**Hand-over after the visit to the growers' cooperative**

Its members farm narrow rows with small tractors and lose too many spraying days. They need a trailed vineyard sprayer with a boom of six oscillating spray legs. One pass should treat both faces of the two nearest rows and the near faces of the next two. We expect to sell 40 a year. Works cost should stay under €14,000.

**In the vines**
- Rows stand 1.34 m apart. Wheels and chassis may be 1.25 m wide at most.
- The vines are young and are sprayed low down. They will grow to 1.5 m, and the boom passes over them.
- From the seat, the driver sets the boom's height over 650 mm and each leg's distance from its row line, from 350 to 500 mm.
- The legs swing at least 20° each way, four times a second, and spray at 6 bar.
- Posts get hit at 6 km/h. Legs must give way and come back by themselves. The boom's ends must give way and be reset without tools.

**Liquid and air**
- 600 kg of spray liquid, 45 litres of clean water for rinsing and 15 litres for washing hands.
- Members own air ducts, four of 100 mm and four of 130 mm bore, and want to feed them from this machine. They must also be able to spray with the air off.

**Tractor and road**
- 540 rpm power take-off, 1 3/8 inch with six splines; 50 mm towing eye; 12 V; one oil outlet of up to 180 bar; seven-pin lamp socket; keypad on a CAN bus.
- 1.4 t at most, laden.
- 2.55 m wide at most on the road (legal limit). The shed door is 2.8 m high.

Guards must meet ISO 4254-1 and ISO 13857. The machine lives outdoors in copper and sulphur spray, on rutted ground.

---

## What the rows ask for

Rows at 1.34 m put the two nearest at 670 mm either side of the machine's middle. Each gets a module hung above it, with one leg on each side. A fifth and a sixth leg, 1,877 mm out, face the next rows, whose lines lie 133 mm further out. The legs work behind the wheels, so the alley limits only the chassis.

The load cases are:
- Laden, about 1.2 t on two wheels: 6 kN each, three times that in a rut.
- Boom and lifting carriage: estimated at 175 kg, so 1.7 kN to lift.
- One wing: estimated at 57 kg.
- A post, met by a leg or by the boom's end.

## Getting a wide boom through a low door

| Choice | Taken | Alternative, and why it loses |
|---|---|---|
| Lift | Inner posts slide in the mast | Fixed full-height guides would stand 2.94 m high, above the door |
| Fold | Forward, over and beside the tank | Upward, a 1.63 m wing on a pivot at 1.8 m passes 3.4 m |
| Rocking | Whole leg about its vertical shaft | Tilting single nozzles needs up to 18 pivots and flexing tubes |
| How a wing yields to posts | Outer extension only | A whole wing swinging back closes the 86 mm between the modules' noses at 6° |
| Leg distance | One pinion between two racks | Two actuators a module, which must be kept in step |

The 45 mm inner posts run in 60 mm mast posts, between bronze pads at the top and acetal shoes at the foot. The modules hang 710 mm behind the mast: 48 kg × 9.81 × 0.71 m = 334 N m. At full height pads and shoes are still 480 mm apart, so the two shoes share 700 N. Only the right post guides sideways. The left floats, which takes up the spacing error between two weldments.

For the road the arms fold 84.5° forward. Pins through the inner posts then carry the carriage, and each arm rests in a fork ahead of the tank.

## What each drive must move

| Axis | Needed | Available |
|---|---|---|
| Lift | 1.7 kN | 35 mm ram at 100 bar: 962 mm² × 10 MPa = 9.6 kN |
| Fold | 57 kg × 9.81 × 0.2 × 1 m = 112 N m on a 20 % slope | 490 mm² × 10 MPa × 77 mm, the shortest lever = 377 N m |
| Leg distance | About 300 N of guide load × 0.25 = 75 N | 6 N m on a 20 mm pitch radius = 300 N |
| Rocking | 0.002 kg m² × 380 rad/s² × 12/32 = 0.29 N m at the crank | 0.5 N m |

A valve block cuts the tractor's oil to 100 bar and 4.6 l/min, which lifts at 80 mm/s. Load-holding valves keep the boom up, and a burst valve sits in the ram's port.

## Rocking legs that forgive a post

A 12 mm crank drives a 32 mm rocker through a 58 mm link. With the shafts 66 mm apart, the rocker swings 44° in all. The motor's 300 rpm makes that five swings a second. The crank sets the limits, so no stop is hammered.

Each leg hangs on a cam. A spring-loaded plunger on the cam's flat holds it plumb up to about 10 N m, lets it tip and brings it back. Three nozzle levels, 350 mm apart, are drilled in every leg. Only the lowest is fitted while the vines are young.

Each extension turns on a friction ring: 2.2 kN × 0.4 × 41 mm = 36 N m, plus about 5 at the thrust washer. It therefore slips at 41 / 0.427 m = 96 N at the head and swings back up to 80°. The driver pulls it straight by hand. The forward stop stands 2° beyond straight, so that jolts don't hammer it.

## Setting the distance without a collision

The pinion moves both legs of a module equally from the row line, between 305 and 555 mm. The rear beams of the two modules lie on one line. They would touch when the two distances add up to 876 mm, so the controllers hold the sum under 830 mm. Reed switches in one nose and magnets in the other back this up. A gimbal with rubber buffers lets each module swing 10° either way on rutted ground.

## Air, water and the tractor's shaft

The shaft drives a diaphragm pump. A second shaft goes on to a gearbox that turns a 500 mm centrifugal fan at 540 × 4.44 = 2,400 rpm. A neutral leaves the fan still. Slots of 20 mm, some 210 mm above the impeller, keep an arm in an open port from reaching it. The second shaft's guard bells reach 100 mm into fixed cones, where 50 is asked.

The pump gives 70 l/min. With every level fitted, 20 nozzles take about 17 l/min at 6 bar. The surplus stirs the tank. A safety valve opens at 9 bar, under the 10 bar of the leg fittings.

Water for the hands leaves at its compartment's floor, since a tap 200 mm up would keep back nearly 7 litres. A pipe takes it over the left rail to a push-button tap 90 mm outside, where two hands have room. The tap is only 0.42 m above the ground, so the driver has to stoop.

## What forty machines a year pay for

The cost aim rules out moulds and dies for covers and brackets: even six covers a machine are only 240 a year. Sheet and tube do those jobs. The tank alone gets a mould.

| Pieces | Material | Process and what it asks |
|---|---|---|
| Rails, arms, mast posts, casing, impeller | S235 | Sawn or laser-cut, welded; tabs and slots locate the blades |
| Axle, drawbar, inner posts, mast ties | S355 | Sawn tube; the seam's bead needs clearance |
| Inlet bell | DC01 | Spun |
| Tank | HDPE | Rotomoulded; 8 mm wall, large radii |
| Housings, heads, legs | 5052 | Laser-cut, folded, powder coated |
| Sliding beams, extensions | 6063 | Sawn tube, drilled, anodised |
| Gimbal brackets | 304 | Laser-cut, folded |
| Guides, racks, wear pads, shoes | Acetal | Milled, cut or turned; run without oil |
| Leg shafts; cams and pinions | 420; 303 | Turned and milled; pinions hobbed |
| Cranks, links, rockers | 6061 | Turned or laser-cut, reamed, anodised |
| Post pads, plungers | Phosphor bronze | Turned; sawn and tapped; greased |

The axle shows why S355 is worth having. 6 kN × 145 mm on 14.5 cm³ is 60 MPa standing and 180 in a rut, half of its yield. Fatigue at its welds, where the better steel helps little, is still to be worked out.

Wheels, hubs, pump, gearbox, cylinders, motors, valves, nozzles and rolling bearings are bought.

## Hoses, cables, assembly and service

Spray hoses run inboard of the left rail, oil and cables inboard of the right. Loops at the mast allow for the lift. Tube and cable cross to each extension above its pivot, so that its swing doesn't pull on them.

The tank's return hose bends as it passes the pump plate. With its full wall it is up to 35 mm across and takes up 45 mm of height there. A 40 mm hole would chafe it through and spill spray liquid. The plate therefore has a window 80 mm high, open at the plate's side, with a rubber profile pushed on to its edge. The hose keeps 8 mm clear of that.

The frame is welded and painted first. Then come wheels, blower and driveline, tanks, tower, carriage and arms. Modules are built on the bench and slid on to their hanger tubes. In service a head cover comes off with two screws, and a spacing motor lifts out with its plate and pinion.

## Check against the brief

| Target | Verdict |
|---|---|
| Chassis 1.25 m | Met: 1.125 m over the tyres |
| Vines 1.5 m | Met: about 1.74 m clear at the lowest setting |
| Boom height 650 mm | Met: 650 mm |
| Legs 350 to 500 mm | Missed. At the two nearest rows a leg reaches 305 to 525 mm, but the two rows' distances must add up to less than 830 mm. The outer legs are clamped by hand, 133 mm from their row lines. The rear beams and their heads must be laid out to pass each other without taking the folded machine past 2.55 m, and each outer leg needs a driven slide, 1,510 to 1,660 mm out for a row line at 2,010; break-back, lift and fold have to be worked out again for the new places and weights |
| 20° each way, 4 a second | 22° and 5 a second by geometry and motor rating; to be tested under load |
| 6 bar | Met: regulated from 2 to 8 bar |
| 600 kg of liquid | To be tested; the tank holds about 600 litres |
| Clean water for rinsing, 45 litres | Met: 52 litres |
| Water for hands, 15 litres | Met: 394 cm² × 39.9 cm = 15.7 litres, of which 0.1 stay below the tap's pipe |
| Air ducts; air off | Met: 100 and 130 mm spigots, fan neutral |
| Road 2.55 m | Missed in ruts: 2.48 m with the modules level, but a swing of more than about 6° puts a leg's foot past the limit, and the gimbal allows 10°. A pin through each gimbal must hold its module level on the road; the hanger tube has to be checked for the jolts that the buffers then no longer soften |
| Door 2.8 m | Met: 2.43 m |
| Laden 1.4 t | To be weighed: 515 kg empty makes 1.18 t; guards and rests may bring it to 1.26 t |
| Post strikes | Missed at tall posts: with the boom at its lowest and a leg tipped back its full 50°, the foot is 1.70 − 1.045 × cos 50° = 1.03 m up, so a taller post met squarely jams it. The legs need a wider swing, and the first two weak spots below a cure; then to be tested |
| Guards | Overlap met on the shaft from pump to gearbox; the rest to be inspected |
| Tractor's connections | Met for shaft profile, eye and 12 V; the valve block's rating for 180 bar at its inlet is to be confirmed, and the drive shaft from the tractor, hose couplings and cable plugs are still to be chosen |
| Ruts, copper and sulphur | To be tested |
| €14,000 | Not costed; served by sheet and tube, one mould and bought units |

Weak spots that stay open:
- Inboard of the extension's pivot, the arm is rigid when driving forward. It needs a break-back of its own that keeps the modules' noses apart, unless all the growers' posts pass under it; their height has still to be asked.
- A leg has no sideways hinge. Its channel, the cheap piece, should bend first, at about 160 N by estimate. Bent, it doesn't come back by itself, so a sprung sideways hinge must be added.
- Laser-cut edges must be deburred by hand before coating.

The model that follows still lacks the cures for leg distance, road width and post strikes. All three hold up its release.

design.py (build123d, millimetres) builds the pieces and their assembly, and ends with product, the parts list, where each made piece names the folder of its shop programs. Its other words: bodies: what moves as one, the first standing still; joins: how the copies of a body hold; joints: a tree, each at 0 in the pose drawn; stops: copies that meet at the end of a range; loops: pins that close a linkage; couples: gears, screws, belts and cables; followers: pushed along until they touch; rolls: how it runs on the floor; springs: their two ends; cables: drawn only; order: each copy with the way it comes from, and how far; show: about six seconds of the product at work; stands: false if it is held, hung or bolted down; mounted: what a wall, door or bench holds; along: threaded on before the wire is fixed; bends: pressed aside as the other moves; carries: the load of its use; yearly: how many are made in a year; spec: the ratings, loads, sizes and flows of such a product; drives: what moves each axis; tools: tool points with their payload. Part 1 of 5:

FILE: design.py
"""Trailed vineyard sprayer with a six-leg oscillating boom. x across the rows, y forward, z up; y = 0 is the fan casing's rear face."""

import math
from collections import defaultdict

from build123d import *


# Chassis; tubes are (width, height, wall)
MAST_X, MAST_Y = 325, 285  # axis of the posts and of the arm pivots
RAIL, RAIL_Z = (60, 100, 4), 328
RAIL_TOP = RAIL_Z + RAIL[1]
RAIL_END, CROSS_Y = 2200, 1900  # pump, controls and rinse tank stand far forward, so that the empty machine bears down on its eye
CROSS_TUBE = (60, 60, 5)
FRAME_HALF = MAST_X + RAIL[0] / 2
AXLE_Y, TRACK = 600, 940
TYRE_D, TYRE_W, RIM_D, RIM_OFFSET = 596, 185, 356, 30  # 185/65 R14
AXLE_Z = TYRE_D / 2
WHEEL_PCD, WHEEL_BOLTS, WHEEL_SPIGOT, WHEEL_SEAT = 100, 4, 57, 2  # 4 x 100 hub for M12 x 1.5 bolts in 60 degree seats
DRAWBAR_Y, DRAWBAR_L, GUSSET_L = 2600, 300, 190
A_FRAME_X, A_FRAME_ANGLE = 322, 18  # open under the tractor's shaft and its cone
JOCKEY_Y, JOCKEY_OUT, JOCKEY_D, JOCKEY_TRAIL, JOCKEY_BOLT = 2080, 45, 200, 50, 45  # on the left rail, behind the sweep of the tractor's shaft
JOCKEY_X, JOCKEY_Z = -FRAME_HALF - JOCKEY_OUT, RAIL_Z + RAIL[1] / 2
LIGHT_TUBE, SHANK, SHANK_L = (60, 60, 4), 50, 110  # the square shanks of the stub axles and the towing eye are welded into a bore of 50.6 at least (EN 10219)
SEAM_HOLES, PLUG_WELD_D, PLUG_WELD_AT = range(8, SHANK_L, 16), 20, 85  # a chain-drilled slot takes the tube's weld bead away, and is welded shut on the shank
SHANK_PLAY = (LIGHT_TUBE[0] - SHANK) / 2 - LIGHT_TUBE[2]  # the shank lies against the slotted wall
STEP_Z, STEP_T, STEP_LIP = 330, 4, 17
STEP_REAR, STEP_CORNER, STEP_NOTCH = (180, -337), -185, (260, -12)
PEG_AT, PEG_D, PEG_H = (102, -295), 28, 170
CHEEK_T = 6
PARK_X, PARK_SLEEVE, PARK_LEG, PARK_PIN_Z, PARK_STOWED, PARK_OVER = MAST_X - 55, (50, 50, 2), (45, 45, 3), 440, 318, 30  # drop legs for parking
PARK_Y = MAST_Y - 5  # flush with the post's rear face, so that the pin's clip turns behind it
PARK_HOLES, PARK_PITCH = 4, 20  # for laden tyres and uneven ground
REST_Y, REST_POST, REST_BAR, REST_STEM, REST_Z, REST_X, REST_SEAT = 1460, (50, 50, 3), (30, 30, 3), (25, 25, 2), 1763, 440, 1945  # the folded arms are let down into these forks for the road
REST_ROD, REST_BEND, REST_FORK, REST_HORN = 12, 18, (-34, 24, 125), (40, 45)  # the fork's inner and outer corner and its height; its horn's length and slope

# Tank
TANK_Y, TANK_W, TANK_H, TANK_WALL = 900, 994, 872, 8
TANK_L = 900  # 600 litres, the longest that the moulding machine takes
TANK_ARCH, SUMP_L, TANK_BELT, TANK_LEDGE = 230, 800, (290, 400), (45, 60)  # the sump lies between the wheels, with a ledge for the clamps
TANK_BEADS, BEAD_END = (3, 200, 12, 40), 90  # beads across the floor: count, pitch, depth, radius; they stop short of the middle, where the floor drains
TANK_CORNER, SUMP_WIDE = 160, (415, 50)  # the sump widens in front of the wheels
NECK_D, NECK_Y, NECK_H, OUTLET_D, OUTLET_AT = 260, 130, 40, 32, (-265, 112)  # the return
DRAIN_D, DRAIN_AT, DRAIN_DEPTH = 50, (140, 383), 75  # the sump under the floor
RINSE, RINSE_Y, RINSE_BOLTS = (460, 400, 430), 1780, [(x, y) for x in (-150, 150) for y in (-170, 170)]
BEARER, TANK_STOP, TANK_STOP_Y, TANK_PLAY = (70, 10), (80, 90, 8), (600, 840), 4
CLAMP_T, CLAMP_W, CLAMP_X, CLAMP_BOLT, CLAMP_BOLTS = 6, 100, 215, 36, (-30, 30)  # where the ledge runs straight
CLAMP_TOE, CLAMP_PAD, CLAMP_SQUEEZE, CLAMP_SEAT_W = 23, 3, 0.5, 60
CLAMP_Y = SUMP_L / 2 + TANK_LEDGE[0] + CLAMP_BOLT

# Blower, about the fan's axis
FAN_X, FAN_Z, CASE_DEPTH, CASE_T, WRAP_T, CASE_LIP = -30, 660, 200, 4, 3, 5
SCROLL_LEFT, SCROLL_RIGHT = ((7, -13), 380), ((13, 25), 418)  # centre and radius of the scroll's two arcs
TONGUE_ANGLE, EXIT_ANGLE, EXIT_L, NECK_X, OUTLET_Y = 125, 22, 299, -235, 459
INLET_D, INLET_PCD, INLET_BOLTS = 520, 600, 16
SCROLL_DRAIN = (30, 12)  # a slot in each side plate, level with the scroll's floor
BELL_D, BELL_MOUTH, BELL_HOLE, BELL_R, BELL_LIP_R, BELL_ANGLE, BELL_T = 625, 257, 270, 120, 8, 66, 2
GUARD_R, GUARD_RINGS, GUARD_PITCH, GUARD_BOLT_R, GUARD_ANGLE = 256, 22, 11, 274, 55
IMPELLER_D, EYE_D, BLADES, BLADE_W, BLADE_L, BLADE_AT, BLADE_LEAN, BLADE_TAB = 500, 310, 10, 84, 110, 200, 40, 50
HUB_DISC_D, HUB_D, HUB_L, HUB_Y, FAN_SHAFT_D, KEY = 180, 70, 70, 110, 35, (10, 8, 50)
DISC_Y, HUB_DISC_T, HUB_PILOT = 174, 8, 60
SPACER, SPACER_Z = (50, 50, 4), (560, 760)
PTO_Z, LAY_Z = 380, 525
GEAR_R = {"input": 100, "lay pinion": 45, "lay wheel": 60, "idler": 22.5, "output": 30}  # the idler turns the fan against the power take-off
IDLER_Z = LAY_Z + GEAR_R["lay wheel"] + GEAR_R["idler"]
GEARBOX_DEPTH, GEARBOX_BOLTS = 110, [(x, z) for x in (-90, 90) for z in (0, -220)]
FAN_RIB_X, FAN_RIB_T = 119, 6  # ribs beside the gearbox's bolts tie the scroll to the mast and the axle
CHAIN_AT = (465, 340)  # the chain of the cardan's guard is hooked into a rib
CONE_D, CONE_L, CONE_FLANGE = 170, 138, 3  # fixed guard cones over the cardan joints
CARDAN_Y, CARDAN_L, SPLINE_L = 325, 1830, 45
CARDAN_TUBE, CARDAN_GUARD, CARDAN_RING, CARDAN_SCREW = 40, 62, (74, 108, 144), 136  # the guard rides on a ring at each end of the shaft
CARDAN_BELL = (152, 22, 105)  # covers the yoke and reaches 100 mm into the fixed cone (ISO 4254-1 asks for 50), with a gap of 6
PUMP_PLATE_Y, PUMP_PLATE_T, PUMP_PLATE_TOP = 2170, 6, 920
PUMP_BOLTS, PUMP_PORTS, PORT_OUT = [(x, z) for x in (-85, 85) for z in (-60, 60)], (80, -90), 45  # ports: suction and pressure
FRONT_UNITS = {"Regulator": (FAN_X + PUMP_PORTS[1], 720), "Junction box": (205, 850), "Valve driver": (20, 865), "Strainer": (190, 660)}
FRONT_BOLT, SECTIONS = 33, (-120, -66, 66, 120)  # the section valves on the regulator
HOSE_X, HOSE_Z, LEAD_Z, LEAD_WINDOW = -220, 357, 372, (200, 285, 350, 395)  # hoses run inside the left rail, oil and cables inside the right
RETURN_WINDOW = (-325, -235, 515, 595)  # for the return hose, up to 35 mm across and aslant; it runs out through the pump plate's side

# Tower
FLANGE_Z, FLANGE_T, FLANGE_HALF, FLANGE_OVER = FAN_Z + OUTLET_Y, 5, 298, 28
GRILLE = (20, 25, 20)  # slots, pitch, width: ISO 13857, 200 mm above the impeller
FLANGE_BOLTS = [(x, y) for x in (-190, 190) for y in (-15, CASE_DEPTH + 15)]
TOWER_Z, TOWER_H, TOWER_T, TOWER_HALF, TOWER_LEAN = FLANGE_Z + 2 * FLANGE_T, 406, 3, (277, 309), 4.5
PORT_D, PORT_L, PORT_PITCH, PORT_Z = 100, 55, 135, 1217
COLLAR_D, COLLAR_L, COLLAR_PITCH = 130, 43, 148
DISC_D, DISC_T, DISC_AT, DISC_RIVET_D, DISC_RIVET_DROP = 200, 1.5, (185, 1420), 4.8, 84
LAMP, LAMP_AT, LAMP_STUD = (82, 104, 32), (333, 140, 1255), 30
MANIFOLD_L, MANIFOLD_X, MANIFOLD_AT, MANIFOLD_BOLTS = 240, 35, ((-60, 1400), (-180, 1555)), (45, 80)
OUTLET_FIRST, OUTLET_PITCH, OUTLETS = 45, 36, 5
TOP_OUTLET = OUTLET_FIRST + (OUTLETS - 1) * OUTLET_PITCH
STRIP_W, STRIP_T, STRIP_R, STRIP_FOOT, STRIP_STEP, STRIP_TOP = 22, 8, 15, 1378, 1515, 1760

# Mast and carriage
POST, POST_TOP, POST_COLLAR, POST_COLLAR_H, POST_COLLAR_R = (60, 60, 3), 1570, (70, 70, 6), 45, 12
# Each inner post slides between greased pads in the collar, which are set after welding, and on a shoe at its foot.
# The right post alone guides sideways; the left one floats by 4 mm each way, which takes up the spacing of the two weldments.
POST_PAD, POST_PAD_PLAY, PAD_SCREW_L, DOG = (5.7, 40, 5), 0.2, 20, (5.5, 4)  # bore, diameter, thickness; it hangs on a dog point ISO 4028 M8
SHOE, FLOATING_SHOE, SHOE_SPIGOT, SEAM_RELIEF = 52.4, 46, 35.4, 2.5  # under the least bores of EN 10219, 52.8 and 35.7, and hollowed for the weld bead on every face
SHOE_H, SHOE_PIN, SHOE_PINS = 40, 8, (11, 29)
TIE_Z = (830, 1315)
INNER_POST, INNER_POST_L = (45, 45, 4), 1230  # leaves room for the pads and the weld bead
BAR_W, BAR_H, BAR_T = 130, 55, 5
CROSSBAR_Z, CROSSBAR_HALF, TOP_BAR_Z, TOP_BAR_HALF = 1735, 420, 2335, 358  # top faces
BAR_HOLE, STRAP_X, STRAP, TOP_BAR_HOLES = 35, 232, (40, 6), (70, 142)
STRAP_SLOT, STRAP_TIE_Z, FEED_HOSE_D = 30, (1850, 1915), 16
RAM = dict(bore=35, rod=25, tube=45, closed=860, stroke=650, pin=16, neck=67)
RAM_OUT, CYL_EYE_W, CYL_PORT, CYL_PORT_H = 45, 20, 48, 12
RAM_TOP = TOP_BAR_Z - BAR_HOLE
RAM_FOOT = RAM_TOP - RAM["closed"] - RAM_OUT
VALVE_BLOCK, VALVE_BLOCK_Z, VALVE_BOLTS = (70, 180, 90), 1465, [(30, -20), (30, 20)]  # the bolts from the post's side; the block's length
VALVE_BLOCK_X, COIL, COIL_PITCH, FITTING_L = VALVE_BLOCK[0] / 2 + 2, (36, 55), 50, 24
OIL_PORTS = {"pressure": ((0, 85, -VALVE_BLOCK[2] / 2), (0, 0, -1)), "return": ((0, 125, -VALVE_BLOCK[2] / 2), (0, 0, -1)), "lift": ((-VALVE_BLOCK[0] / 2, 132, 0), (-1, 0, 0)),
             **{(s, k): ((18 * s, VALVE_BLOCK[1], z), (0, 1, 0)) for s in (-1, 1) for k, z in enumerate((-22, 22))}}  # G 1/4; the folds' by side and cylinder end
PIVOT_D, PIVOT_COLLAR_D, BUSH_OD = 40, 70, 44
# The collar passes through the crossbar's web, with a fillet on each side, and the inner post is welded to its end.
# The pin is pressed into it over twice its diameter, and its recessed end is welded against the ram's pull.
PIVOT_SPIGOT, PIVOT_SEAT, PIVOT_PRESS, PIVOT_RECESS = (66, 25), 38, 0.07, 6
PIVOT_COLLAR_Z = CROSSBAR_Z - PIVOT_SPIGOT[1]
INNER_POST_Z = PIVOT_COLLAR_Z - INNER_POST_L

# Knuckles and arms
FOOT_Z, KNUCKLE_T, KNUCKLE, KNUCKLE_L = 1793, 12, (70, 70, 4), 385
DRUM_D, DRUM_H, DRUM_LID_T = 140, 40, 5
KNUCKLE_TOP = FOOT_Z + 2 * KNUCKLE_T + KNUCKLE_L
FOLD = dict(bore=32, rod=20, tube=42, closed=300, stroke=150, pin=20, neck=34)
FOLD_BASE, LEVER_R, LEVER_ANGLE, FOLD_RANGE = (45, 536), 112, 13, 84.5  # the cylinder's two ends are the fold's stops; closed, it holds the arm over the middle of its rest
RESTRICTOR_L = 30  # a 0.6 mm orifice in each port passes 0.8 l/min folding and 1.6 unfolding: 15 and 19 degrees a second
BRACKET_Y, FOLD_Z = MAST_Y + 42, (CROSSBAR_Z + KNUCKLE_T + FOOT_Z) / 2
FORK_WINDOW, LUG_X, LUG_DROP, LUG_BOLT, END_BOLT_Z = (366, 384, 1870, 1900), 425, 42, 26, 2075
ARM, ARM_ROOT, ARM_BOLT, FORK_T, FORK_END = (35, 35, 3), 372, 405, 8, 435
LOWER_ARM_Z, LOWER_ARM_END, UPPER_ARM_Z, UPPER_ARM_END = 1868, 1560, 2148, 1390  # undersides
ARM_TIP, ARM_TIP_L, END_POST, END_POST_X, END_POST_TOP = (28, 28, 2), 145, (30, 30, 3), 1490, 2210
BRACE, BRACE_X, BRACE_ANGLE = (30, 30, 3), 470, 37
STUB, STUB_X, SADDLE_L, SADDLE_T, U_BOLT_X, U_BOLT_HALF = (35, 25, 2), 1450, 210, 4, 78, 35
EXT_Y, EXT_L, EXT_LEG_X, EXT_NOSE = 95, 1265, 1877, 72
SADDLE_BACK, U_BOLT_OUT = 50, 16  # to the saddle's rear flange; the U-bolts' ends pass over the stub
# Break-back: each saddle turns on its seat, and disc springs draw it on to a friction lining with 2.2 kN. It slips at 41 N m, 96 N at the head, a tenth of
# what bends the arm; a 1 g jolt asks 15 N m. The saddle's flange meets a corner of the seat at 80 degrees and at 2 beyond straight, and the extension is pulled straight again by hand.
BREAK_BACK, JOLT_PLAY, SADDLE_SEAT_T, SEAT_NOSE, STUB_GAP, LINING = 80, 2, 12, 70, 26, (60, 100, 3)
SADDLE_PIN_D, SADDLE_SPIGOT, SADDLE_THREAD, THRUST_WASHER, SADDLE_WASHER = 20, (16, 3), (18.5, 21.5), (20.2, 42, 2), (10.5, 45, 4)
DISC_SPRING, DISC_SPRING_H, DISC_SPRINGS = (20.4, 40, 1.5), 1.9, 4  # DIN 2093 B 40, each 2.65 high when free
SADDLE_SEAT_Z = LOWER_ARM_Z + STUB[1]
EXT_Z = SADDLE_SEAT_Z + SADDLE_SEAT_T + LINING[2] + SADDLE_T
HANGER_TUBE, HANGER_TUBE_Y, HANGER_TUBE_L = (40, 40, 3), -505, 840
ARM_CLAMP, ARM_CLAMP_BOLTS = (90, 90, 8), [(x, y) for x in (-32, 32) for y in (-27, 27)]

# For the road the carriage is raised and the arms are folded. A pin is pushed home in each inner post, and the carriage is let down until these lie on the collars:
# they carry its weight, and each arm springs its fork down by ROAD_PRESS, with about 230 N.
ROAD_PIN_L, ROAD_PIN_X, ROAD_PRESS = 70, 205, 2  # at work the pins are stowed in the upper mast tie
ROAD_LIFT = REST_SEAT + REST_ROD / 2 - LOWER_ARM_Z - ROAD_PRESS

# Module, about its middle
MODULE_X, MODULE_Y = 670, -425
HOUSING_L, HOUSING_W, HOUSING_H, HOUSING_Z, HOUSING_T = 490, 260, 125, 1860, 3
LID_Z = HOUSING_Z + HOUSING_H
FACE_W, FACE_T, FACE_SCREW_X, FACE_SCREW_Z = 220, 2, 90, (20, 103)
BEAM, BEAM_R, BEAM_L, BEAM_NOSE, BEAM_Y, BEAM_Z = (50, 80, 2.5), 3, 1170, 227, 83, 1920  # drawn in, the tails stay 54 mm apart; the full roll of both modules takes 43
BEAM_SCREWS, NOSE_HOLE, NOSE_LEAD_X, TAIL_HOLE_X = (-54, BEAM_NOSE - BEAM_L + 28), (BEAM_NOSE - 25, 26), 90, BEAM_NOSE - BEAM_L + 22
GUIDE_T, GUIDE_PLAY, GUIDE_SCREW_Y = 20, 0.35, 30
GUIDE_X = (HOUSING_L - GUIDE_T) / 2
PAD_X, PAD_D, PAD_H, PAD_PLAY = 190, 30, 14, 0.2
REACH, REACH_SET = (305, 555), {-1: 425, 1: 365}  # from the module's middle to each leg: its limits, and as set
# The inner beams lie on one line and would touch where the two reaches add up to 876. Both drives home inward; from then on the boards exchange their counts
# and keep that sum under 830, which leaves room for any roll. For wider rows the hangers are clamped further out, and the limit is raised by as much.
# Behind that stand two reed switches in the left nose, high and low, and two magnets in the right: wherever the noses overlap, a pair lies within 29 mm of level,
# and stops both drives 6 to 25 mm before they touch.
END_SENSOR_X, END_SENSOR_D, END_SENSOR_GAP = 214, 12, 1.5  # over the front beam's flags, 10 mm before the stops; 1.85 with the guide's play, against 3.2 assured
FLAG, FLAG_SCREWS = (46, 20, 6), (25, 39)  # steel target and hard stop; its screws' heads stay behind the sensor
PINION_X, PINION_TEETH, GEAR_MODULE, PINION_W, JOURNAL_D = 170, 20, 2, 16, 10
PITCH_R = PINION_TEETH * GEAR_MODULE / 2
RACK_L, RACK_T, RACK_GAPS, RACK_SCREW = 320, 15, 45, {1: 150, -1: 125}
RACK_W = BEAM_Y - BEAM[0] / 2 - PITCH_R + GEAR_MODULE
RACK_X = (PINION_X - sum(REACH) / 2, -PINION_X - sum(REACH) / 2)
SPACING_MOTOR_D, SPACING_MOTOR_L, SPACING_MOTOR_PCD, MOTOR_PLATE_SCREW = 36, 95, 30, 36
SPACING_MOTOR_Z = LID_Z + HOUSING_T
MOTOR_LEAD_Y, MOTOR_TIE_Z = SPACING_MOTOR_D / 2 + 2.6, SPACING_MOTOR_Z + 60
FLOOR_BEARING_D, FLOOR_BEARING_SCREW = 44, 17
BOX, BOX_WALL, BOX_LID, BOX_Z, BOX_LUG, BOX_SCREWS = (160, 120, 55), 4, 8, 1935, 93, [(x, y) for x in (-72, 72) for y in (-52, 52)]  # the board's sealed box, on the front wall
BOARD, BOARD_SEAT, BOARD_HOLES = (130, 90, 1.6), 9, [(x, y) for x in (-60, 60) for y in (-40, 40)]
SOCKETS = {"trunk": (-54, -12), "left head": (-38, 36), "outer head": (0, 36), "right head": (38, 36), "spacing": (56, -16), "left sensor": (-45, -38), "right sensor": (45, -38)}  # on the board
GLANDS = {"left sensor": (-1, -39, 12), "trunk": (-1, -14, 20), "outer head": (-1, 13, 16), "left head": (-1, 37, 16), "right sensor": (1, -39, 12), "spacing": (1, -14, 12), "right head": (1, 37, 16)}  # side, place, thread
GLAND, GLAND_OUT = {12: (15, 22, 7), 16: (19, 25, 10), 20: (25, 27, 13)}, 30  # spanner, height, bore
DISTRIBUTOR_AT, TUBE_HOLE = (200, -62), (142, -30)

# Gimbal hanger
GIMBAL_T, ROLL_Z, PITCH_Z, CRADLE_Z, SWING = 3, 2063, 2006, 2026, 10
SLEEVE, SLEEVE_L, SET_BOLT_Y, SET_BOLT_L = (50, 50, 4), 176, 55, 60  # the bolts pass through the tube's top wall and squeeze its bottom wall on the sleeve
HANGER_TUBE_Z = UPPER_ARM_Z - ARM_CLAMP[2] - HANGER_TUBE[1]
YOKE_Z, YOKE_HALF = HANGER_TUBE_Z - SLEEVE[2], (95, 88.5)
CRADLE_HALF, EAR_HALF, EAR_R = (107.5, 93), 48, 28
FOOT_HALF, FOOT_BOLTS = (112, 88), [(x, y) for x in (-80, 80) for y in (-70, 70)]
GIMBAL_PIN_D, GIMBAL_BUSH_D, ROLL_BUFFER_X, PITCH_BUFFER_Y = 16, 18, 58, 58
ROLL_BUFFER, PITCH_BUFFER = (40, 65, 12), (40, 40, 16)  # diameter, free height, stud; squeezed by 1 and 2 mm
ROLL_WASHER, YOKE_HOLES = (13, 37, 3), [(x, y) for x in (-76, 76) for y in (-60, -30, 30, 60)]

# Head, about the leg's shaft, from the beam's top face
COVER_X, COVER_W, COVER_H, COVER_T, COVER_STEP = (-58, 170), 150, 85, 2, (130, 35)
BASE_T, TAB_X, TAB_W, TAB_SCREW_Z = 3, (-40, 108), 18, -12
POST_AT, HEAD_GROMMET = [(25, -60), (25, 60)], (-8, 52)
SHAFT_D, SHAFT_TOP, SHAFT_END, SPIGOT_D, UNIT_BOLT, GRUB_Z = 20, 40, -258, 14, 35.5, 19
CRANK_X, CRANK_R, ROCKER_R, LINK_L, CRANK_D, CRANK_T, CRANK_Z, LINK_T = 66, 12, 32, 58, 38, 10, 30, 6
LINK_SEAT = 19.02  # bearing 626, set in retaining compound
ROCKER_ANGLE = 61  # at mid-stroke
BRIDGE_X, BRIDGE_HALF, BRIDGE_Z, BRIDGE_SCREW = (44, 110), 41, 46, (72, 55)
MOTOR_SCREWS = [(x, y) for x in (-13, 35) for y in (-15, 15)]
SHAFT_FOOT_D, SHAFT_TAPER, CENTRE_HOLE = 25, (-162, -152), 1.5  # the foot is as strong at its tapped hole as the journal: 400 N sideways at the nozzle
FLAT_X, LEG_PIVOT_Z, VALVE_Z, VALVE_X, VALVE_STUD = -10.5, -215, -262, 34, -50
LEG_W, LEG_DEPTH, LEG_T, LEG_ABOVE, LEG_L, OUTER_LEG_L = 45, 28, 3, 45, 1090, 1165
LEG_X, NOZZLE_UP, NOZZLE_PITCH, TIE_PITCH = FLAT_X - 0.2, 25, 350, 70

# Breakaway, inside the leg: 680 N on the cam's flat hold it plumb up to 10 N m. At 50 degrees cam and weight bring it back with 11 N m, against 7 of dry friction;
# greased, it comes back from any angle, so it needs no stop that a post could break.
BREAKAWAY = (-50, 25)  # backward and forward
CAM_D, CAM_L, CAM_FLAT, CAM_CORNER, CAM_JOURNAL, CAM_EDGE, DOWEL_Z, DOWEL_DEPTH = 37, 18, 7, 4, 24, 1.5, 8, 6.2
LEG_BUSH_D, LEG_BUSH_RIM, CAM_PLAY = 27, 1.5, 0.1
CAM_NECK = LEG_T + LEG_BUSH_RIM + 0.4
PLUNGER, PLUNGER_L, ROD_D, ROD_L, SEAT, SEAT_L, SEAT_SCREW = 16, 38.4, 10, 120, (25, 15), 32, 11
LEG_SPRING_D, LEG_SPRING_WIRE, LEG_SPRING_L = 23, 4.5, ROD_L - SEAT[1] - 1
SEAT_DROP = CAM_FLAT + PLUNGER + LEG_SPRING_L + SEAT[1] / 2

# Small parts
LEAD_IN, TIE_X, BEAM_TIE_X, SHAFT_TIE_Z, HOSE_GUIDE_X = 0.5, (540, 820, 1020, 1220), 215, -148, 970
CLINCH = {5: (6.4, 8.7, 2), 6: (8.7, 11, 4)}  # hole, body, height
CLINCH_HOLE = CLINCH[6][0]
SLEEVE_M8, SLEEVE_M10 = (12, 1.5), (16, 2.5)  # keep a bolt from crushing a tube
RIVET_NUT = {5: (7, 7.9, 0.6, 12.5, 5.5)}  # hole, head, its thickness, length, thread
G14, G1, G114 = 13.2, 33.2, 41.9  # pipe threads G 1/4, G 1 and G 1 1/4

UP, DOWN, RIGHT, LEFT, FRONT, BACK = (0, 0, 1), (0, 0, -1), (1, 0, 0), (-1, 0, 0), (0, 1, 0), (0, -1, 0)
CUT = Mode.SUBTRACT


# ---------------------------------------------------------------- features
def polar(radius, angle, centre=(0, 0)):
    return centre[0] + radius * math.cos(math.radians(angle)), centre[1] + radius * math.sin(math.radians(angle))


def ring(radius, count, first=0):
    return [polar(radius, first + 360 * k / count) for k in range(count)]


def row(pitch, count):
    return [pitch * (k - (count - 1) / 2) for k in range(count)]


def both(half):
    """A whole outline from its right half, which runs upward."""
    return half + [(-p[0], *p[1:]) for p in reversed(half)]


def outline(points):
    """A face through corners (x, y) or (x, y, radius)."""
    face = Face(Wire.make_polygon([p[:2] for p in points]))
    for x, y, radius in (p for p in points if len(p) == 3):
        face = face.fillet_2d(radius, [face.vertices().sort_by_distance((x, y, 0))[0]])
    return face if face.normal_at().Z > 0 else -face


def rectangle(x0, x1, y0, y1, radius=0):
    return [(x, y, radius) if radius else (x, y) for x, y in ((x0, y0), (x1, y0), (x1, y1), (x0, y1))]


def oval(big, small, reach):
    """Corners round a circle of radius big and two of radius small, reach to each side of it along x."""
    slope = math.asin((big - small) / reach)
    x, y = big / math.sin(slope), big / math.cos(slope)
    return [(x, 0, small), (0, y, big), (-x, 0, small), (0, -y, big)]


def pad(points, thickness, plane=Plane.XY, mode=Mode.ADD):
    extrude(plane * outline(points), thickness, dir=plane.z_dir, mode=mode)


def block(x0, x1, y0, y1, z0, z1, radius=0, mode=Mode.ADD):
    pad(rectangle(x0, x1, y0, y1, radius), z1 - z0, Plane.XY.offset(z0), mode)


def boss(d, start, end, mode=Mode.ADD):
    way = Vector(end) - Vector(start)
    add(Solid.make_cylinder(d / 2, way.length, Plane(start, z_dir=way)), mode=mode)


def drill(d, start, end):
    boss(d, start, end, CUT)


def blind(d, start, way, depth):
    """A drilled hole, depth to its shoulder."""
    end = Vector(start) + Vector(way) * depth
    drill(d, start, end)
    add(Solid.make_cone(d / 2, 0, 0.3 * d, Plane(end, z_dir=way)), mode=CUT)


def holes(d, places, depth, plane=Plane.XY):
    add([Solid.make_cylinder(d / 2, depth, Plane(plane.from_local_coords((x, y, 0)), z_dir=plane.z_dir)) for x, y in places], mode=CUT)


def turned(profile, mode=Mode.ADD):
    """Revolves corners (radius, z) about z."""
    revolve(Plane.XZ * outline(profile), Axis.Z, mode=mode)


def lead_in(builder, end, d):
    """Chamfers the mouths of diameter d in the lowest (0) or highest (-1) face."""
    chamfer(builder.edges().filter_by(GeomType.CIRCLE).group_by(Axis.Z)[end].filter_by(lambda edge: edge.is_closed and abs(2 * edge.radius - d) < 0.01), LEAD_IN)


def hexagon(across, z0, z1, mode=Mode.ADD):
    pad(ring(across / math.sqrt(3), 6), z1 - z0, Plane.XY.offset(z0), mode)


def box_tube(size, length, start=0, radius=None):
    (width, height, wall), radius = size, radius or 1.5 * size[2]
    block(-width / 2, width / 2, -height / 2, height / 2, start, start + length, radius)
    block(wall - width / 2, width / 2 - wall, wall - height / 2, height / 2 - wall, start, start + length, radius - wall, CUT)


def round_tube(d, wall, length):
    turned(rectangle(d / 2 - wall, d / 2, 0, length))


def flange(plane, a, b, t, leg, angle=90, radius=None):
    """Bends a flange from the edge a to b of a sheet that lies on plane, to the left of that edge. leg is its flat length,
    or its outline from the middle of the bend's end. Gives the flange's own plane."""
    radius, a, b = radius or t, plane.from_local_coords(a), plane.from_local_coords(b)
    along, normal, half = (b - a).normalized(), plane.z_dir, (b - a).length / 2
    axis = Axis(a + normal * (t + radius if angle > 0 else -radius), along * (-1 if angle > 0 else 1))
    revolve(Face(Wire.make_polygon([a, b, b + normal * t, a + normal * t])), axis, abs(angle))
    turn = lambda v: v.rotate(Axis((0, 0, 0), axis.direction), abs(angle))
    child = Plane(axis.position + turn((a + b) / 2 - axis.position), x_dir=-along, z_dir=turn(normal))
    pad(leg if isinstance(leg, list) else rectangle(-half, half, 0, leg), t, child)
    return child


def channel(half_length, width, height, t):
    """A folded channel along x, its web's top at z = 0 and its flanges down."""
    web, flat = Plane.XY.offset(-t), width / 2 - 2 * t
    pad(rectangle(-half_length, half_length, -flat, flat), t, web)
    for s in (1, -1):
        flange(web, (s * half_length, s * flat), (-s * half_length, s * flat), t, height - 2 * t, -90)


def spline(z0, z1, play=0, mode=Mode.ADD):
    """Power take-off profile ISO 500 type 1: 1 3/8 inch, six splines."""
    boss(28.9 + 2 * play, (0, 0, z0), (0, 0, z1), mode)
    for angle in (0, 60, 120):
        pad(rectangle(-16.9 - play, 16.9 + play, -4.3 - play, 4.3 + play), z1 - z0, Plane.XY.offset(z0).rotated((0, 0, angle)), mode)


# ---------------------------------------------------------------- chassis and tank
RAIL_START = MAST_Y + POST[1] / 2


def make_rail():
    with BuildPart() as rail:
        box_tube(RAIL, RAIL_END - RAIL_START)
        for z in (JOCKEY_Y - RAIL_START + s * JOCKEY_BOLT for s in (-1, 1)):  # the jockey wheel's bolts
            drill(SLEEVE_M10[0] + 0.5, (0, 0, z), (RAIL[0], 0, z))
            drill(11, (0, 0, z), (-RAIL[0], 0, z))
    return rail.part


def make_cross_tube():
    with BuildPart() as tube:
        box_tube(CROSS_TUBE, 2 * FRAME_HALF, -FRAME_HALF)
    return tube.part


def shank_socket(end, way):
    """At the end of a tube that runs out along way: the slot in its +x wall, which has the seam, and the plug weld's hole across from it."""
    for inward in SEAM_HOLES:
        drill(PLUG_WELD_D, (0, 0, end - way * inward), (LIGHT_TUBE[0], 0, end - way * inward))
    drill(PLUG_WELD_D, (0, 0, end - way * PLUG_WELD_AT), (-LIGHT_TUBE[0], 0, end - way * PLUG_WELD_AT))


def make_axle():
    with BuildPart() as axle:
        box_tube(LIGHT_TUBE, 2 * FRAME_HALF, -FRAME_HALF)
        for s in (-1, 1):
            shank_socket(s * FRAME_HALF, s)
    return axle.part


def make_drawbar():
    with BuildPart() as bar:
        box_tube(LIGHT_TUBE, DRAWBAR_L)
        shank_socket(DRAWBAR_L, 1)
    return bar.part


A_FRAME_Y, (A_FRAME_RUN, A_FRAME_IN) = CROSS_Y + CROSS_TUBE[0] / 2, polar(1, A_FRAME_ANGLE)
A_FRAME_L = (A_FRAME_X - CROSS_TUBE[0] / 2 * (1 + A_FRAME_RUN)) / A_FRAME_IN


def beside_a_frame(y, out):
    """x of the line that runs out beyond the right strut's axis."""
    return A_FRAME_X - (y - A_FRAME_Y) * A_FRAME_IN / A_FRAME_RUN + out / A_FRAME_RUN


def make_drawbar_strut():
    with BuildPart() as strut:
        box_tube(CROSS_TUBE, A_FRAME_L + CROSS_TUBE[0], -CROSS_TUBE[0])
        split(bisect_by=Plane((0, 0, 0), z_dir=(A_FRAME_IN, 0, A_FRAME_RUN)), keep=Keep.TOP)
    return strut.part


def make_drawbar_gusset():
    with BuildPart() as gusset:
        pad(both([(round(beside_a_frame(DRAWBAR_Y + y, 20)), y, 12) for y in (0, GUSSET_L)]), KNUCKLE_T)
    return gusset.part


def make_jockey_sleeve():
    with BuildPart() as sleeve:
        round_tube(*SLEEVE_M10, RAIL[0] - RAIL[2])
    return sleeve.part


def make_parking_sleeve():
    with BuildPart() as sleeve:
        box_tube(PARK_SLEEVE, PARK_PIN_Z + PARK_OVER - STEP_Z, STEP_Z - PARK_PIN_Z)
        drill(12.2, (0, -PARK_SLEEVE[1], 0), (0, PARK_SLEEVE[1], 0))
    return sleeve.part


def make_parking_leg():
    with BuildPart() as leg:
        box_tube(PARK_LEG, PARK_PIN_Z + PARK_OVER - CHEEK_T, CHEEK_T)
        for z in [PARK_PIN_Z - PARK_STOWED] + [PARK_PIN_Z - k * PARK_PITCH for k in range(PARK_HOLES)]:  # stowed, and down on the ground
            drill(12.2, (0, -PARK_LEG[1], z), (0, PARK_LEG[1], z))
    return leg.part


def make_parking_foot():
    with BuildPart() as foot:
        block(-25, 25, -65, 25, 0, CHEEK_T, 8)
        holes(8, [(0, 0)], CHEEK_T)  # drain
    return foot.part


def make_tank_bearer():
    (width, t), half = BEARER, MAST_X - RAIL[0] / 2
    with BuildPart() as bearer:
        block(-width / 2, width / 2, -t / 2, t / 2, -half, half)
    return bearer.part


def make_rinse_bearer():
    with BuildPart() as bearer:
        add(make_tank_bearer())
        for x in {x for x, _ in RINSE_BOLTS}:
            drill(9, (0, -BEARER[1], x), (0, BEARER[1], x))
    return bearer.part


def make_clamp_seat():
    with BuildPart() as seat:
        block(-CLAMP_W / 2 - 5, MAST_X - RAIL[0] / 2 - CLAMP_X, -CLAMP_SEAT_W / 2, CLAMP_SEAT_W / 2, 0, BEARER[1])
        holes(10, [(x, 0) for x in CLAMP_BOLTS], BEARER[1])  # M10
    return seat.part


def make_rest_post():
    with BuildPart() as post:
        box_tube(REST_POST, REST_Z - RAIL_TOP - CROSS_TUBE[1])
    return post.part


def make_rest_bar():
    half = REST_X + REST_BAR[0] / 2
    with BuildPart() as bar:
        box_tube(REST_BAR, 2 * half, -half)
    return bar.part


def make_rest_stem():
    with BuildPart() as stem:
        box_tube(REST_STEM, REST_SEAT - REST_ROD / 2 - REST_Z - REST_BAR[1])
    return stem.part


def make_rest_fork():
    inner, outer, height = REST_FORK
    with BuildPart() as fork:
        with BuildLine(Plane.XZ) as path:
            FilletPolyline((inner, height), (inner, 0), (outer, 0), polar(*REST_HORN, (outer, 0)), radius=REST_BEND)
        with BuildSketch(Plane.XY.offset(height)):
            with Locations((inner, 0)):
                Circle(REST_ROD / 2)
        sweep(path=path.line)
    return fork.part


def make_tank_stop():
    width, height, t = TANK_STOP
    with BuildPart() as stop:
        block(-width / 2, width / 2, -40, height - 40, 0, t, 10)
    return stop.part


def make_step():
    (rear_x, rear_y), (notch_x, notch_y), front = STEP_REAR, STEP_NOTCH, MAST_Y - POST[1] / 2
    corners = [(-FRAME_HALF, STEP_CORNER), (-rear_x, rear_y), (rear_x, rear_y), (FRAME_HALF, STEP_CORNER)]
    with BuildPart() as step:
        pad(both([(rear_x, rear_y), (FRAME_HALF, STEP_CORNER), (FRAME_HALF, front), (notch_x, front), (notch_x, notch_y, 10)]), STEP_T)
        for a, b in zip(corners, corners[1:]):
            gap = (Vector(b) - Vector(a)).normalized() * 3
            flange(Plane.XY, Vector(a) + gap * (3 if a[0] == -FRAME_HALF else 1), Vector(b) - gap * (3 if b[0] == FRAME_HALF else 1), STEP_T, STEP_LIP, -90)
    return step.part


def make_step_cheek():
    with BuildPart() as cheek:
        pad([(STEP_CORNER, STEP_Z), (STEP_CORNER, 305), (20, 225, 20), (300, 225, 20), (420, RAIL_Z), (420, RAIL_TOP - 10), (200, RAIL_TOP - 10, 20), (200, STEP_Z)], CHEEK_T)
    return cheek.part


def make_step_peg():
    with BuildPart() as peg:
        boss(PEG_D, (0, 0, 0), (0, 0, PEG_H))
    return peg.part


def make_pump_plate():
    half, (x, z) = MAST_X - RAIL[0] / 2, FRONT_UNITS["Regulator"]
    with BuildPart() as plate:
        pad([(FAN_X + s * 115, RAIL_Z - drop, 10) for s, drop in ((-1, 0), (-1, 65), (1, 65), (1, 0))] + [(half, RAIL_Z), (half, PUMP_PLATE_TOP, 15), (-half, PUMP_PLATE_TOP, 15), (-half, RAIL_Z)], PUMP_PLATE_T)
        holes(100, [(FAN_X, PTO_Z)], PUMP_PLATE_T)
        block(*LEAD_WINDOW, 0, PUMP_PLATE_T, 15, CUT)
        holes(44, [FRONT_UNITS["Strainer"]], PUMP_PLATE_T)
        holes(30, [(x + along, z) for along in SECTIONS], PUMP_PLATE_T)
        block(*RETURN_WINDOW, 0, PUMP_PLATE_T, 15, CUT)  # the return hose bends through here
        holes(11, [(FAN_X + x, PTO_Z + z) for x, z in PUMP_BOLTS], PUMP_PLATE_T)
        holes(9, [(x + s * FRONT_BOLT, z) for x, z in FRONT_UNITS.values() for s in (-1, 1)], PUMP_PLATE_T)
    return plate.part


def make_edge_profile():
    """Pushed on to the edge of the return hose's window."""
    t, grip, side, (_, x, low, high) = 2, 8, RAIL[0] / 2 - MAST_X, RETURN_WINDOW
    window = lambda out: [(side, low - out), (x + out, low - out, 15 + out), (x + out, high + out, 15 + out), (side, high + out)]
    with BuildPart() as profile:
        for start, end, out in ((-t, 0, grip), (PUMP_PLATE_T, PUMP_PLATE_T + t, grip), (0, PUMP_PLATE_T, 0)):
            pad(window(out), end - start, Plane.XY.offset(start))
        pad(window(-t), PUMP_PLATE_T + 2 * t, Plane.XY.offset(-t), CUT)
    return profile.part


def tank_belly():
    """The tank above the wheels: its wall's section, run round a rectangle."""
    (low, high), corner = TANK_BELT, TANK_CORNER
    x, y = TANK_W / 2 - corner, TANK_L / 2 - corner
    wall = Plane.XZ * outline([(0, TANK_ARCH), (corner, TANK_ARCH, 30), (corner, low - 14, 12), (corner + 8, low, 12), (corner + 8, high, 12), (corner, high + 14, 12), (corner, TANK_H, 150), (0, TANK_H)])
    with BuildPart() as belly:
        block(-x, x, -y, y, TANK_ARCH, TANK_H)
        for k, (out, along) in enumerate(((x, y), (y, x)) * 2):
            start = Rot(0, 0, 90 * k) * Pos(out, along, 0)
            extrude(start * wall, 2 * along, dir=(*polar(1, 90 * k - 90), 0))
            revolve(start * wall, Axis(start.position, UP), 90)
    return belly.part


def sump_plan(out):
    (wide, shoulder), x, y = SUMP_WIDE, FRAME_HALF - TANK_PLAY - TANK_LEDGE[0] + out, SUMP_L / 2 + out
    return both([(x, -y, 40 + out), (x, shoulder - out, 65 - out), (wide + out, shoulder - out, 35 + out), (wide + out, y, 110 + out)])


def tank_body():
    (ledge, ledge_h), (count, pitch, depth, radius), belly = TANK_LEDGE, TANK_BEADS, tank_belly()
    with BuildPart() as body:
        pad(sump_plan(ledge), ledge_h)
        for y in row(pitch, count):
            for s in (-1, 1):
                end = Plane((s * BEAD_END, y, depth - radius), x_dir=DOWN, z_dir=(s, 0, 0))
                add([Solid.make_sphere(radius, end, -90, 0), Solid.make_cylinder(radius, TANK_W / 2, end)], mode=CUT)
        beads = body.faces().filter_by(lambda face: face.normal_at().Z < -0.1 and face.geom_type != GeomType.PLANE)
        fillet([edge for edge in body.faces().sort_by(Axis.Z)[0].edges() if edge in beads.edges()], radius / 2)
        floor = body.faces().filter_by(lambda face: face.normal_at().Z < -0.1)
        fillet([edge for edge in floor.edges() if sum(edge in face.edges() for face in floor) == 1] + list(body.edges().group_by(Axis.Z)[-1]), 16)
        add(belly)
        pad(sump_plan(0), TANK_ARCH - ledge_h, Plane.XY.offset(ledge_h))
        boss(NECK_D, (0, NECK_Y, TANK_H), (0, NECK_Y, TANK_H + NECK_H))
        roots = [wire for z in (ledge_h, TANK_ARCH, TANK_H) for face in body.faces().filter_by(Plane.XY).filter_by_position(Axis.Z, z - 0.1, z + 0.1) for wire in face.inner_wires()]
        fillet([edge for wire in roots for edge in wire.edges()], 1.5 * TANK_WALL)
    return body.part


def make_tank():
    body = tank_body()
    with BuildPart() as tank:
        add(body)
        offset(amount=-TANK_WALL, openings=tank.faces().sort_by(Axis.Z)[-1])
        drill(OUTLET_D, (OUTLET_AT[0], SUMP_L / 2 - 20, OUTLET_AT[1]), (OUTLET_AT[0], SUMP_L / 2, OUTLET_AT[1]))
        holes(DRAIN_D, [DRAIN_AT], TANK_WALL + 1)
    return tank.part


CLAMP_UNDER = TANK_LEDGE[1] + CLAMP_PAD - CLAMP_SQUEEZE


def make_tank_clamp():
    t, half, heel, rise = CLAMP_T, CLAMP_W / 2, CLAMP_BOLT - 2 * CLAMP_T - TANK_PLAY, CLAMP_UNDER - 3 * CLAMP_T
    with BuildPart() as clamp:
        pad(rectangle(-half, half, -22, heel), t)
        riser = flange(Plane.XY, (half, heel), (-half, heel), t, rise)
        flange(riser, (half, rise), (-half, rise), t, CLAMP_TOE + t, -90)
        holes(11, [(x, 0) for x in CLAMP_BOLTS], t)
    return clamp.part


def make_clamp_pad():
    start = CLAMP_BOLT - TANK_PLAY + 2 * CLAMP_T
    with BuildPart() as strip:
        block(-CLAMP_W / 2, CLAMP_W / 2, start, start + CLAMP_TOE, CLAMP_UNDER - CLAMP_PAD, CLAMP_UNDER)
    return strip.part


# ---------------------------------------------------------------- blower
def scroll_side(over):
    """The scroll's outline, over beyond the wrap's outside: from the tongue round to the outlet."""
    (left, left_r), (right, right_r) = SCROLL_LEFT, SCROLL_RIGHT
    start = TONGUE_ANGLE if over <= 0 else math.degrees(math.acos((NECK_X - WRAP_T - over - left[0]) / (left_r + over)))
    on_left, on_right = (lambda a: polar(left_r + over, a, left)), (lambda a: polar(right_r + over, a, right))
    length = EXIT_L if over <= 0 else (OUTLET_Y - on_right(EXIT_ANGLE)[1]) / math.cos(math.radians(EXIT_ANGLE))
    return [Edge.make_three_point_arc(on_left(start), on_left(200), on_left(270)), Edge.make_line(on_left(270), on_right(270)),
            Edge.make_three_point_arc(on_right(270), on_right(330), on_right(EXIT_ANGLE)),
            Edge.make_line(on_right(EXIT_ANGLE), polar(length, EXIT_ANGLE + 90, on_right(EXIT_ANGLE)))]


def scroll_face():
    side = scroll_side(CASE_LIP)
    corner = (NECK_X - WRAP_T - CASE_LIP, OUTLET_Y)
    return Face(Wire([*side, Edge.make_line(side[-1] @ 1, corner), Edge.make_line(corner, side[0] @ 0)]))


def scroll_drain():
    (width, height), sill = SCROLL_DRAIN, scroll_side(1 - WRAP_T)[1] @ 0.5
    block(sill.X - width / 2, sill.X + width / 2, sill.Y, sill.Y + height, 0, CASE_T, 3, CUT)


def make_scroll_rear_plate():
    with BuildPart() as plate:
        extrude(scroll_face(), CASE_T, dir=UP)
        scroll_drain()
        holes(INLET_D, [(0, 0)], CASE_T)
        holes(10.5, ring(INLET_PCD / 2, INLET_BOLTS) + ring(GUARD_BOLT_R, 4, GUARD_ANGLE), CASE_T)  # for weld nuts DIN 929 M8
    return plate.part


def make_scroll_front_plate():
    with BuildPart() as plate:
        extrude(scroll_face(), CASE_T, dir=UP)
        scroll_drain()
        holes(60, [(0, 0)], CASE_T)
        holes(11, GEARBOX_BOLTS, CASE_T)
    return plate.part


def make_scroll_wrap():
    outer, inner = scroll_side(0), scroll_side(-WRAP_T)
    with BuildPart() as wrap:
        extrude(Face(Wire([*outer, *inner, Edge.make_line(outer[0] @ 0, inner[0] @ 0), Edge.make_line(outer[-1] @ 1, inner[-1] @ 1)])), CASE_DEPTH - 2 * CASE_T, dir=UP)
    return wrap.part


def make_scroll_neck():
    (x, y), radius = SCROLL_LEFT
    with BuildPart() as neck:
        block(0, CASE_DEPTH - 2 * CASE_T, math.ceil(10 * (y + math.sqrt(radius**2 - (NECK_X - x) ** 2))) / 10, OUTLET_Y, 0, WRAP_T)
    return neck.part


def make_scroll_spacer():
    with BuildPart() as spacer:
        box_tube(SPACER, MAST_Y - POST[1] / 2 - CASE_DEPTH)
    return spacer.part


def make_fan_rib():
    front, axle, tie = MAST_Y + LIGHT_TUBE[0] / 2, AXLE_Y - SHANK_PLAY - LIGHT_TUBE[0] / 2, TIE_Z[0] - LIGHT_TUBE[1] / 2
    with BuildPart() as rib:
        pad([(CASE_DEPTH, AXLE_Z), (axle, AXLE_Z - 22), (axle, AXLE_Z + 22), (front, RAIL_TOP - 20, 80), (front, tie), (CASE_DEPTH, tie)], FAN_RIB_T)
        holes(8, [CHAIN_AT], FAN_RIB_T)
    return rib.part


OUTLET_X, OUTLET_WALL = (FAN_X + NECK_X + 3, 250), 7

def outlet_plate(openings):
    with BuildPart() as plate:
        block(-FLANGE_HALF, FLANGE_HALF, -FLANGE_OVER, CASE_DEPTH + FLANGE_OVER, 0, FLANGE_T, 5)
        for x0, x1 in openings:
            block(x0, x1, OUTLET_WALL, CASE_DEPTH - OUTLET_WALL, 0, FLANGE_T, 5, CUT)
        holes(9, FLANGE_BOLTS, FLANGE_T)
    return plate.part


def make_outlet_flange():
    return outlet_plate([OUTLET_X])


def make_outlet_grille():  # keeps an arm in an open port from the impeller
    (count, pitch, width), middle = GRILLE, sum(OUTLET_X) / 2
    return outlet_plate([(middle + x - width / 2, middle + x + width / 2) for x in row(pitch, count)])


BELL_H = (BELL_R + BELL_LIP_R) * (1 - math.cos(math.radians(BELL_ANGLE)))
BELL_THROAT = BELL_MOUTH - (BELL_R + BELL_LIP_R) * math.sin(math.radians(BELL_ANGLE))


def bell_line(under):
    """The bell mouth's section, under its inside by so much: throat lip, two arcs, flange."""
    lip = lambda a: polar(BELL_LIP_R + under, a - 90, (BELL_THROAT, BELL_LIP_R))
    mouth = lambda a: polar(BELL_R - under, 90 + a, (BELL_MOUTH, BELL_H - BELL_R))
    return [Edge.make_line((BELL_HOLE / 2, -under), lip(0)), Edge.make_three_point_arc(lip(0), lip(BELL_ANGLE / 2), lip(BELL_ANGLE)),
            Edge.make_three_point_arc(mouth(BELL_ANGLE), mouth(BELL_ANGLE / 2), mouth(0)), Edge.make_line(mouth(0), (BELL_D / 2, BELL_H - under))]


def make_inlet_bell():
    inner, outer = bell_line(0), bell_line(BELL_T)
    with BuildPart() as bell:
        revolve(Plane.XZ * Face(Wire([*inner, *outer, Edge.make_line(inner[0] @ 0, outer[0] @ 0), Edge.make_line(inner[-1] @ 1, outer[-1] @ 1)])), Axis.Z)
        holes(9, ring(INLET_PCD / 2, INLET_BOLTS) + ring(GUARD_BOLT_R, 4, GUARD_ANGLE), BELL_T + 1, Plane.XY.offset(BELL_H - BELL_T))
    return bell.part


def make_impeller_hub():
    bore, r, pilot, shoulder = FAN_SHAFT_D / 2, HUB_D / 2, HUB_PILOT / 2, DISC_Y - HUB_DISC_T - HUB_Y
    with BuildPart() as hub:
        turned([(bore + 0.5, 0), (r - 1, 0), (r, 1), (r, shoulder), (pilot, shoulder), (pilot, HUB_L - 1), (pilot - 1, HUB_L), (bore + 0.5, HUB_L), (bore, HUB_L - 0.5), (bore, 0.5)])
        block(0, bore + 3.3, -KEY[0] / 2, KEY[0] / 2, 0, HUB_L, mode=CUT)  # keyway DIN 6885
    return hub.part


DISC_BORE = HUB_PILOT + 0.2


def blade_slots(depth):
    """The blades' tabs stand in these, and so centre the shroud on the disc."""
    for angle in range(0, 360, 360 // BLADES):
        pad(rectangle(-BLADE_TAB / 2 - 0.1, BLADE_TAB / 2 + 0.1, -WRAP_T / 2 - 0.1, WRAP_T / 2 + 0.1), depth, Plane((*polar(BLADE_AT, angle), 0), (*polar(1, angle - BLADE_LEAN), 0), UP), CUT)


def make_hub_disc():
    with BuildPart() as disc:
        turned(rectangle(DISC_BORE / 2, HUB_DISC_D / 2, 0, HUB_DISC_T))
    return disc.part


def make_impeller_disc():
    with BuildPart() as disc:
        turned(rectangle(DISC_BORE / 2, IMPELLER_D / 2, 0, CASE_T))
        blade_slots(CASE_T)
    return disc.part


def make_impeller_blade():
    with BuildPart() as blade:
        block(-BLADE_L / 2, BLADE_L / 2, 0, BLADE_W, -WRAP_T / 2, WRAP_T / 2)
        block(-BLADE_TAB / 2, BLADE_TAB / 2, -WRAP_T, BLADE_W + WRAP_T, -WRAP_T / 2, WRAP_T / 2)
    return blade.part


def make_impeller_shroud():
    with BuildPart() as shroud:
        turned(rectangle(EYE_D / 2, IMPELLER_D / 2, 0, WRAP_T))
        blade_slots(WRAP_T)
    return shroud.part


# ---------------------------------------------------------------- tower
def tower_outline():
    return both([(TOWER_HALF[0], 0), (TOWER_HALF[1], TOWER_H, 4)])


def tower_side(z):
    """x of the tower's side at the height z."""
    return TOWER_HALF[1] - 5 - (TOWER_Z + TOWER_H - 3.15 * TOWER_T - z) * math.tan(math.radians(TOWER_LEAN))


def make_tower_rear_plate():
    with BuildPart() as plate:
        pad(tower_outline(), TOWER_T)
        holes(PORT_D - 4, [(x, PORT_Z - TOWER_Z) for x in row(PORT_PITCH, 4)], TOWER_T)
        holes(DISC_RIVET_D + 0.1, [(DISC_AT[0], DISC_AT[1] - DISC_RIVET_DROP - TOWER_Z)], TOWER_T)
    return plate.part


def make_tower_front_plate():
    with BuildPart() as plate:
        pad(tower_outline(), TOWER_T)
    return plate.part


def make_tower_wrap():
    t, x, y = TOWER_T, TOWER_HALF[1] - 5 - 2 * TOWER_T, CASE_DEPTH / 2 - TOWER_T
    side = (TOWER_H - 3 * t - 2 * t * math.sin(math.radians(TOWER_LEAN))) / math.cos(math.radians(TOWER_LEAN))
    with BuildPart() as wrap:
        block(-x, x, -y, y, 0, t)
        for s in (1, -1):
            flange(Plane.XY, (s * x, -s * y), (s * x, s * y), t, side, -90 - TOWER_LEAN)
        holes(COLLAR_D - 4, [(at, 0) for at in row(COLLAR_PITCH, 4)], t)
    return wrap.part


def make_air_port():
    with BuildPart() as port:
        round_tube(PORT_D, 2, PORT_L)
    return port.part


def make_air_collar():
    with BuildPart() as collar:
        round_tube(COLLAR_D, 2, COLLAR_L)
    return collar.part


def make_speed_disc():
    with BuildPart() as disc:
        boss(DISC_D, (0, 0, 0), (0, 0, DISC_T))
        holes(DISC_RIVET_D + 0.1, [(0, -DISC_RIVET_DROP)], DISC_T)
    return disc.part


def make_lamp_bracket():
    x, _, z = LAMP_AT
    with BuildPart() as bracket:
        pad([(tower_side(z - 45) - x + 0.1, -45), (60, -45, 8), (60, 45, 8), (tower_side(z + 45) - x + 0.1, 45)], CASE_T)
        holes(5.5, [(0, -LAMP_STUD), (0, LAMP_STUD)], CASE_T)
    return bracket.part


def make_manifold_strip():
    t, r, half, ((low_y, low_z), (high_y, high_z)) = STRIP_T, STRIP_R, STRIP_W / 2, MANIFOLD_AT
    runs = ((STRIP_STEP - STRIP_FOOT - 2 * r - t, 90), (low_y - high_y - 2 * r - t, -90), (STRIP_TOP - STRIP_STEP - r - t, 90))
    with BuildPart() as strip:
        plane, reach = Plane.XY.rotated((0, 0, 180)), -low_y - r
        pad(rectangle(-half, half, 0, reach), t, plane)
        for length, angle in runs:
            plane, reach = flange(plane, (half, reach), (-half, reach), t, length, angle, r), length
        for y, z in MANIFOLD_AT:
            for up in MANIFOLD_BOLTS:
                drill(6.6, (0, y - t, z + up - STRIP_FOOT), (0, y, z + up - STRIP_FOOT))
    return strip.part


# ---------------------------------------------------------------- mast and carriage
def make_mast_post():
    with BuildPart() as post:
        box_tube(POST, POST_TOP - POST_COLLAR_H - RAIL_Z)
    return post.part


def make_post_collar():
    with BuildPart() as collar:
        box_tube(POST_COLLAR, POST_COLLAR_H, radius=POST_COLLAR_R)
        for x, y in ring(POST_COLLAR[0], 4):
            drill(8, (0, 0, POST_PAD[1] / 2), (x, y, POST_PAD[1] / 2))  # M8
    return collar.part


def make_post_pad():  # dropped in, it stands on the post's end, level with its screw
    bore, r, t = POST_PAD[0] / 2, POST_PAD[1] / 2, POST_PAD[2]
    with BuildPart() as slide:
        turned([(bore, 0), (r, 0), (r, t - 1), (r - 1, t), (bore, t)])
    return slide.part


def shoe(across):
    with BuildPart() as part:
        for x, y, z in ((across / 2, SHOE / 2, -SHOE_H), (SHOE_SPIGOT / 2, SHOE_SPIGOT / 2, 0)):
            block(-x, x, -y, y, z, z + SHOE_H, 6)
            holes(2 * y, ring(x + y - SEAM_RELIEF, 2) + ring(2 * y - SEAM_RELIEF, 2, 90), SHOE_H, Plane.XY.offset(z))
        for z in SHOE_PINS:
            drill(SHOE_PIN + 0.2, (-SHOE, 0, z), (SHOE, 0, z))
    return part.part


def make_post_shoe():
    return shoe(SHOE)


def make_floating_shoe():
    return shoe(FLOATING_SHOE)


def make_mast_tie():
    half = MAST_X - POST[0] / 2
    with BuildPart() as tie:
        box_tube(LIGHT_TUBE, 2 * half, -half)
        for z in (-ROAD_PIN_X, ROAD_PIN_X):
            drill(12.2, (-LIGHT_TUBE[0], 0, z), (LIGHT_TUBE[0], 0, z))
    return tie.part


def make_ram_lug():
    with BuildPart() as lug:
        pad(both([(35, TIE_Z[1] + LIGHT_TUBE[1] / 2 - RAM_FOOT), (20, 19, 15)]), FORK_T)
        holes(RAM["pin"] + 0.3, [(0, 0)], FORK_T)
    return lug.part


def make_valve_plate():
    with BuildPart() as plate:
        pad([(0, -45), (50, -45, 8), (50, 45, 8), (0, 45)], CHEEK_T)
        holes(9, VALVE_BOLTS, CHEEK_T)
    return plate.part


def make_inner_post():
    with BuildPart() as post:
        box_tube(INNER_POST, INNER_POST_L)
        for d, z in (*((SHOE_PIN, z) for z in SHOE_PINS), (12.2, POST_TOP + CLEVIS_D / 2 - ROAD_LIFT - INNER_POST_Z)):  # the shoe's pins and the road pin
            drill(d, (-INNER_POST[0], 0, z), (INNER_POST[0], 0, z))
    return post.part


def make_crossbar():
    with BuildPart() as bar:
        channel(CROSSBAR_HALF, BAR_W, BAR_H, BAR_T)
        holes(70, [(0, 0)], BAR_T, Plane.XY.offset(-BAR_T))  # the ram passes here
        holes(PIVOT_SPIGOT[0] + 0.3, [(-MAST_X, 0), (MAST_X, 0)], BAR_T, Plane.XY.offset(-BAR_T))
        holes(11, [(-STRAP_X, -BAR_HOLE), (STRAP_X, -BAR_HOLE)], BAR_W / 2, Plane.XZ)
    return bar.part
